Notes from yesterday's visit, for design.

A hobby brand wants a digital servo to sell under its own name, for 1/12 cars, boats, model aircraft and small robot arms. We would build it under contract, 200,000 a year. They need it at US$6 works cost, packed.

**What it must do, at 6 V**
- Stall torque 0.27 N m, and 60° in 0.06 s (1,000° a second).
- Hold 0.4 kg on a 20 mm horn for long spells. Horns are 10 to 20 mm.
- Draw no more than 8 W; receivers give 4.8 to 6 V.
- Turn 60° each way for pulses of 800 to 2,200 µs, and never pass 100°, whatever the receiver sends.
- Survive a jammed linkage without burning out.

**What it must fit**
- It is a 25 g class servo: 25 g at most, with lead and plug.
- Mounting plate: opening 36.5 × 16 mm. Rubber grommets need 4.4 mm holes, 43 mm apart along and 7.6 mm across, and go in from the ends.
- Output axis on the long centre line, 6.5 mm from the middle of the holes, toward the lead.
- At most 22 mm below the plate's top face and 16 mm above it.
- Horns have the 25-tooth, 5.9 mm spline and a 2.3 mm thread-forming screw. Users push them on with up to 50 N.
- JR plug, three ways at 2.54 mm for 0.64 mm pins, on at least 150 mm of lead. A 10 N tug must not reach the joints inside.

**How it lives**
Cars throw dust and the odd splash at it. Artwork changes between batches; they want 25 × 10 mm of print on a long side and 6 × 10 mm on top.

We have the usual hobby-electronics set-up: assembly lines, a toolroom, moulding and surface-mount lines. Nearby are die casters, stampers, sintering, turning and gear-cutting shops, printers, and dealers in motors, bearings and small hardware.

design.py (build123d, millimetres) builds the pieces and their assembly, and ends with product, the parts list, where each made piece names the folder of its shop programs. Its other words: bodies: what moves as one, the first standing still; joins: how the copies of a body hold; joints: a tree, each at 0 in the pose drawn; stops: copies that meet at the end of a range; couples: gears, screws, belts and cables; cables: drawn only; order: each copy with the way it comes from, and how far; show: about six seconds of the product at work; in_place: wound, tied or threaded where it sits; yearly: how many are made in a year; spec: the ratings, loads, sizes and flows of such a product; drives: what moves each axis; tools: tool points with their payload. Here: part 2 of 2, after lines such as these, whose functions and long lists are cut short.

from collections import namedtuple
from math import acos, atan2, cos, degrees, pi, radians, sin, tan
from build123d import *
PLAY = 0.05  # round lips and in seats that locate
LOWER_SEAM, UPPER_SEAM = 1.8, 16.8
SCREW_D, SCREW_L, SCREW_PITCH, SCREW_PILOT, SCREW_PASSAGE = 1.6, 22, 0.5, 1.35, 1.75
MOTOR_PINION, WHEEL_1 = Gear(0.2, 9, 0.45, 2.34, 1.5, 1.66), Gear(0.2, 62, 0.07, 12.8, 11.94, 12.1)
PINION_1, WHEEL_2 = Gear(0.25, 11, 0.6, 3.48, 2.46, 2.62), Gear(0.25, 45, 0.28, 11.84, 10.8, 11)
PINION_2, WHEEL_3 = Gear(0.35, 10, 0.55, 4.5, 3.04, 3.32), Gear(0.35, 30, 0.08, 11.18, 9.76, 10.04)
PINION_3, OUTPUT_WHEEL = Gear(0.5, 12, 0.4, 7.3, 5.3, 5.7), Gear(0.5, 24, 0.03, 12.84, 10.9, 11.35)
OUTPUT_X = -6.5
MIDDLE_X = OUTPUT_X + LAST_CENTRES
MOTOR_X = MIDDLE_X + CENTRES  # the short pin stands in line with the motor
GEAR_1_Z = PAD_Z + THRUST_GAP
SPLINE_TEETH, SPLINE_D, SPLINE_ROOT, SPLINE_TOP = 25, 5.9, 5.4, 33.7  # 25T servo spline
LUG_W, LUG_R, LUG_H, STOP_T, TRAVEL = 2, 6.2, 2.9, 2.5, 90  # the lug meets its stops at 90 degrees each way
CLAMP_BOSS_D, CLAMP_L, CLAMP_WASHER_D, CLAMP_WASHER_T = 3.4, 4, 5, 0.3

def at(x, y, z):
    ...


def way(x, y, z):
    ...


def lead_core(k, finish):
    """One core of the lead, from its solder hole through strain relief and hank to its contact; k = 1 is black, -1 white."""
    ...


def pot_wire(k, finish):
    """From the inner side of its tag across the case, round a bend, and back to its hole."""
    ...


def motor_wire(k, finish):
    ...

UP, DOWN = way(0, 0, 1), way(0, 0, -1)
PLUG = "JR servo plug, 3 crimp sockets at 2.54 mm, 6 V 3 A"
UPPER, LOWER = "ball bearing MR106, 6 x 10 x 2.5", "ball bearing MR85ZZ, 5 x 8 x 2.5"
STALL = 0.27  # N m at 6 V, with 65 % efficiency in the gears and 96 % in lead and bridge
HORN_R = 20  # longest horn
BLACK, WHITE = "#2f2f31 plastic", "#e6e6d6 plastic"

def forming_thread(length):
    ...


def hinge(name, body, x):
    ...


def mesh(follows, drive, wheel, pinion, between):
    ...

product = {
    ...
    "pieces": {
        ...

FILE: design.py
        "Lower bearing inner": {"bought": LOWER, "material": "bearing steel 100Cr6", "finish": "steel", "grams": 0.11},
        "Lower bearing outer": {"bought": LOWER, "material": "bearing steel 100Cr6", "finish": "steel", "grams": 0.23},
        "Long pin": {"bought": "dowel pin 1.2 x 15, hardened and ground", "material": "bearing steel 100Cr6", "finish": "steel", "grams": 0.13},
        "Short pin": {"bought": "dowel pin 1.2 x 9, hardened and ground", "material": "bearing steel 100Cr6", "finish": "steel", "grams": 0.08},
        "Case screw": {"bought": "thread-forming screw 1.6 x 22, small pan head, cross recess", "material": "steel", "finish": "blackened steel", "grams": 0.32, "threads": forming_thread(SCREW_L)},
        "Sensor screw": {"bought": "thread-forming screw 1.6 x 4, washer head, cross recess", "material": "steel", "finish": "zinc steel", "grams": 0.12, "threads": forming_thread(CLAMP_L)},
        "Plug housing": {"bought": PLUG, "material": "PBT", "finish": BLACK, "grams": 0.25},
        "Plug contact": {"bought": PLUG, "material": "phosphor bronze", "finish": "gold", "grams": 0.1},
        "Twist tie": {"bought": "twist tie, coated soft wire 1.5 mm", "material": "steel wire in PVC", "finish": "black plastic", "grams": 0.15},
    },
    "bodies": {
        "case": ["Middle case-1"],
        "output": ["Output gear-1", "Upper bearing inner-1", "Lower bearing outer-1", "Potentiometer shaft-1"],
        "third gear": ["Third gear-1"],
        "second gear": ["Second gear-1"],
        "first gear": ["First gear-1"],
        "rotor": ["Motor shaft-1", "Motor pinion-1"],
    },
    "joins": [
        ["Motor pinion-1", "Motor shaft-1", "press"],
        ["Motor can-1", "Middle case-1", "glue"],
        ["Lower bearing outer-1", "Output gear-1", "press"],  # on crush ribs; the tower's shoulder keeps the bearing in
        ["Upper bearing outer-1", "Top case-1", "press"],  # on crush ribs; the hub's shoulder keeps the bearing in
        ["Long pin-1", "Middle case-1", "press"],
        ["Short pin-1", "Middle case-1", "press"],
        ["Side label-1", "Middle case-1", "glue"],
        ["Top label-1", "Top case-1", "glue"],
    ],
    "joints": [
        {**hinge("output", "output", OUTPUT_X), "range": [-TRAVEL, TRAVEL]},  # from stop to stop; the command pulse spans 60 degrees each way
        hinge("third gear", "third gear", MIDDLE_X),
        hinge("second gear", "second gear", MOTOR_X),
        hinge("first gear", "first gear", MIDDLE_X),
        hinge("rotor", "rotor", MOTOR_X),
    ],
    "stops": [{"joint": "output", "at": end, "between": ["Output gear-1", "Top case-1"]} for end in (-TRAVEL, TRAVEL)],
    "couples": [
        mesh("third gear", "output", OUTPUT_WHEEL, PINION_3, ["Third gear-1", "Output gear-1"]),
        mesh("second gear", "third gear", WHEEL_3, PINION_2, ["Second gear-1", "Third gear-1"]),
        mesh("first gear", "second gear", WHEEL_2, PINION_1, ["First gear-1", "Second gear-1"]),
        mesh("rotor", "first gear", WHEEL_1, MOTOR_PINION, ["Motor pinion-1", "First gear-1"]),
    ],
    "drives": [{"joint": "output", "by": ["Motor can-1", "Motor shaft-1"], "rated": STALL / 3, "peak": STALL, "speed": 1000, "brake": False}],
    "tools": [{"on": "Output gear-1", "at": at(OUTPUT_X + HORN_R, 0, SPLINE_TOP), "payload_kg": 0.4}],
    # Rails: 4.8 to 6 V, 1.35 A at stall, from the receiver through plug and lead (red, black; 28 AWG) to the bridge and the regulator;
    # 3.3 V, 10 mA, from the regulator to the controller and the potentiometer.
    # Motor: the MOSFET bridge by the two 0.7 mm wires. Potentiometer: the controller's ADC by the three 0.6 mm wires.
    # Command: white core, through 1k to the controller. There is no brake, fan, fuse or stop button.
    # The controller tells a stall by full drive without travel of the potentiometer, and cuts the drive back after 2 s.
    "cables": [
        lead_core(1, "#1c1c1c plastic"), lead_core(0, "#e23b3b plastic"), lead_core(-1, "white plastic"),
        pot_wire(0, "red plastic"), pot_wire(1, "yellow plastic"), pot_wire(2, "black plastic"),
        motor_wire(0, "red plastic"), motor_wire(1, "blue plastic"),
    ],
    # Motor and potentiometer go in with their wires on; these and the lead, with its strain relief, are soldered to the board
    # before it is laid in. Teeth and pins are greased before the top case goes on. Neither has a step
    "order": [
        # Deck up: gear 1 slides under the bridge and drops onto its pad, and the pressed pin makes it captive
        {"put": ["Middle case-1"]},
        {"put": ["First gear-1"], "path": [way(0, 0, UPPER_SEAM + PLAY - GEAR_1_Z), way(0, 16, 0)]},
        {"put": ["Long pin-1", "Short pin-1"], "from": UP, "travel": 12},
        # Deck down: all that goes in is glued or screwed
        {"group": "motor", "steps": [{"put": ["Motor can-1", "Motor shaft-1"]}, {"put": ["Motor pinion-1"], "from": UP, "travel": 5}]},
        {"put": ["@motor"], "from": DOWN, "travel": 20},
        {"put": ["Potentiometer body-1", "Potentiometer shaft-1"], "from": DOWN, "travel": 28},
        {"put": ["Sensor screw-1", "Sensor screw-2"], "from": DOWN, "travel": 18},
        # Deck up, with an anvil behind the potentiometer; both bearings are pressed in on the bench
        {"put": ["Second gear-1"], "from": UP, "travel": 14},
        {"group": "output", "steps": [{"put": ["Output gear-1"]}, {"put": ["Lower bearing inner-1", "Lower bearing outer-1"], "from": DOWN, "travel": 5}]},
        {"put": ["@output"], "from": UP, "travel": 12},
        {"put": ["Third gear-1"], "from": UP, "travel": 16},
        {"group": "top", "steps": [{"put": ["Top case-1"]}, {"put": ["Upper bearing inner-1", "Upper bearing outer-1"], "from": DOWN, "travel": 14}]},
        {"put": ["@top"], "from": UP, "travel": 20},
        # Gripped across the upper seam and turned onto the top case; the board lies on its ledges until the cover holds it
        {"put": ["Control board-1"], "from": DOWN, "travel": 6},
        {"put": ["Strain relief-1"], "from": DOWN, "travel": 8},
        {"put": ["Bottom cover-1"], "from": DOWN, "travel": 5},
        {"put": [f"Case screw-{k}" for k in (1, 2, 3, 4)], "from": DOWN, "travel": 25},
        {"put": ["Side label-1"], "from": way(0, 1, 0), "travel": 4},
        {"put": ["Top label-1"], "from": UP, "travel": 6},
        {"put": ["Plug housing-1", "Plug contact-1", "Plug contact-2", "Plug contact-3"], "from": [0, 0, 1], "travel": 20},  # crimped onto the lead, then latched in
        {"put": ["Twist tie-1"], "in_place": "tied"},
    ],
    "show": [
        {"move": {"output": 60}, "seconds": 1},
        {"move": {"output": -60}, "seconds": 1.5},
        {"move": {"output": 30}, "seconds": 1},
        {"move": {"output": -30}, "seconds": 0.8},
        {"move": {"output": 60}, "seconds": 1},
        {"move": {"output": 0}, "seconds": 0.8},
    ],
    "spec": {"grams": 21, "volts": 6, "watts": 8,
             "loads": [{"joint": "output", "newton_metres": STALL}, {"on": "Output gear-1", "newtons": 50, "way": DOWN, "at": at(OUTPUT_X, 0, SPLINE_TOP)}]},
}
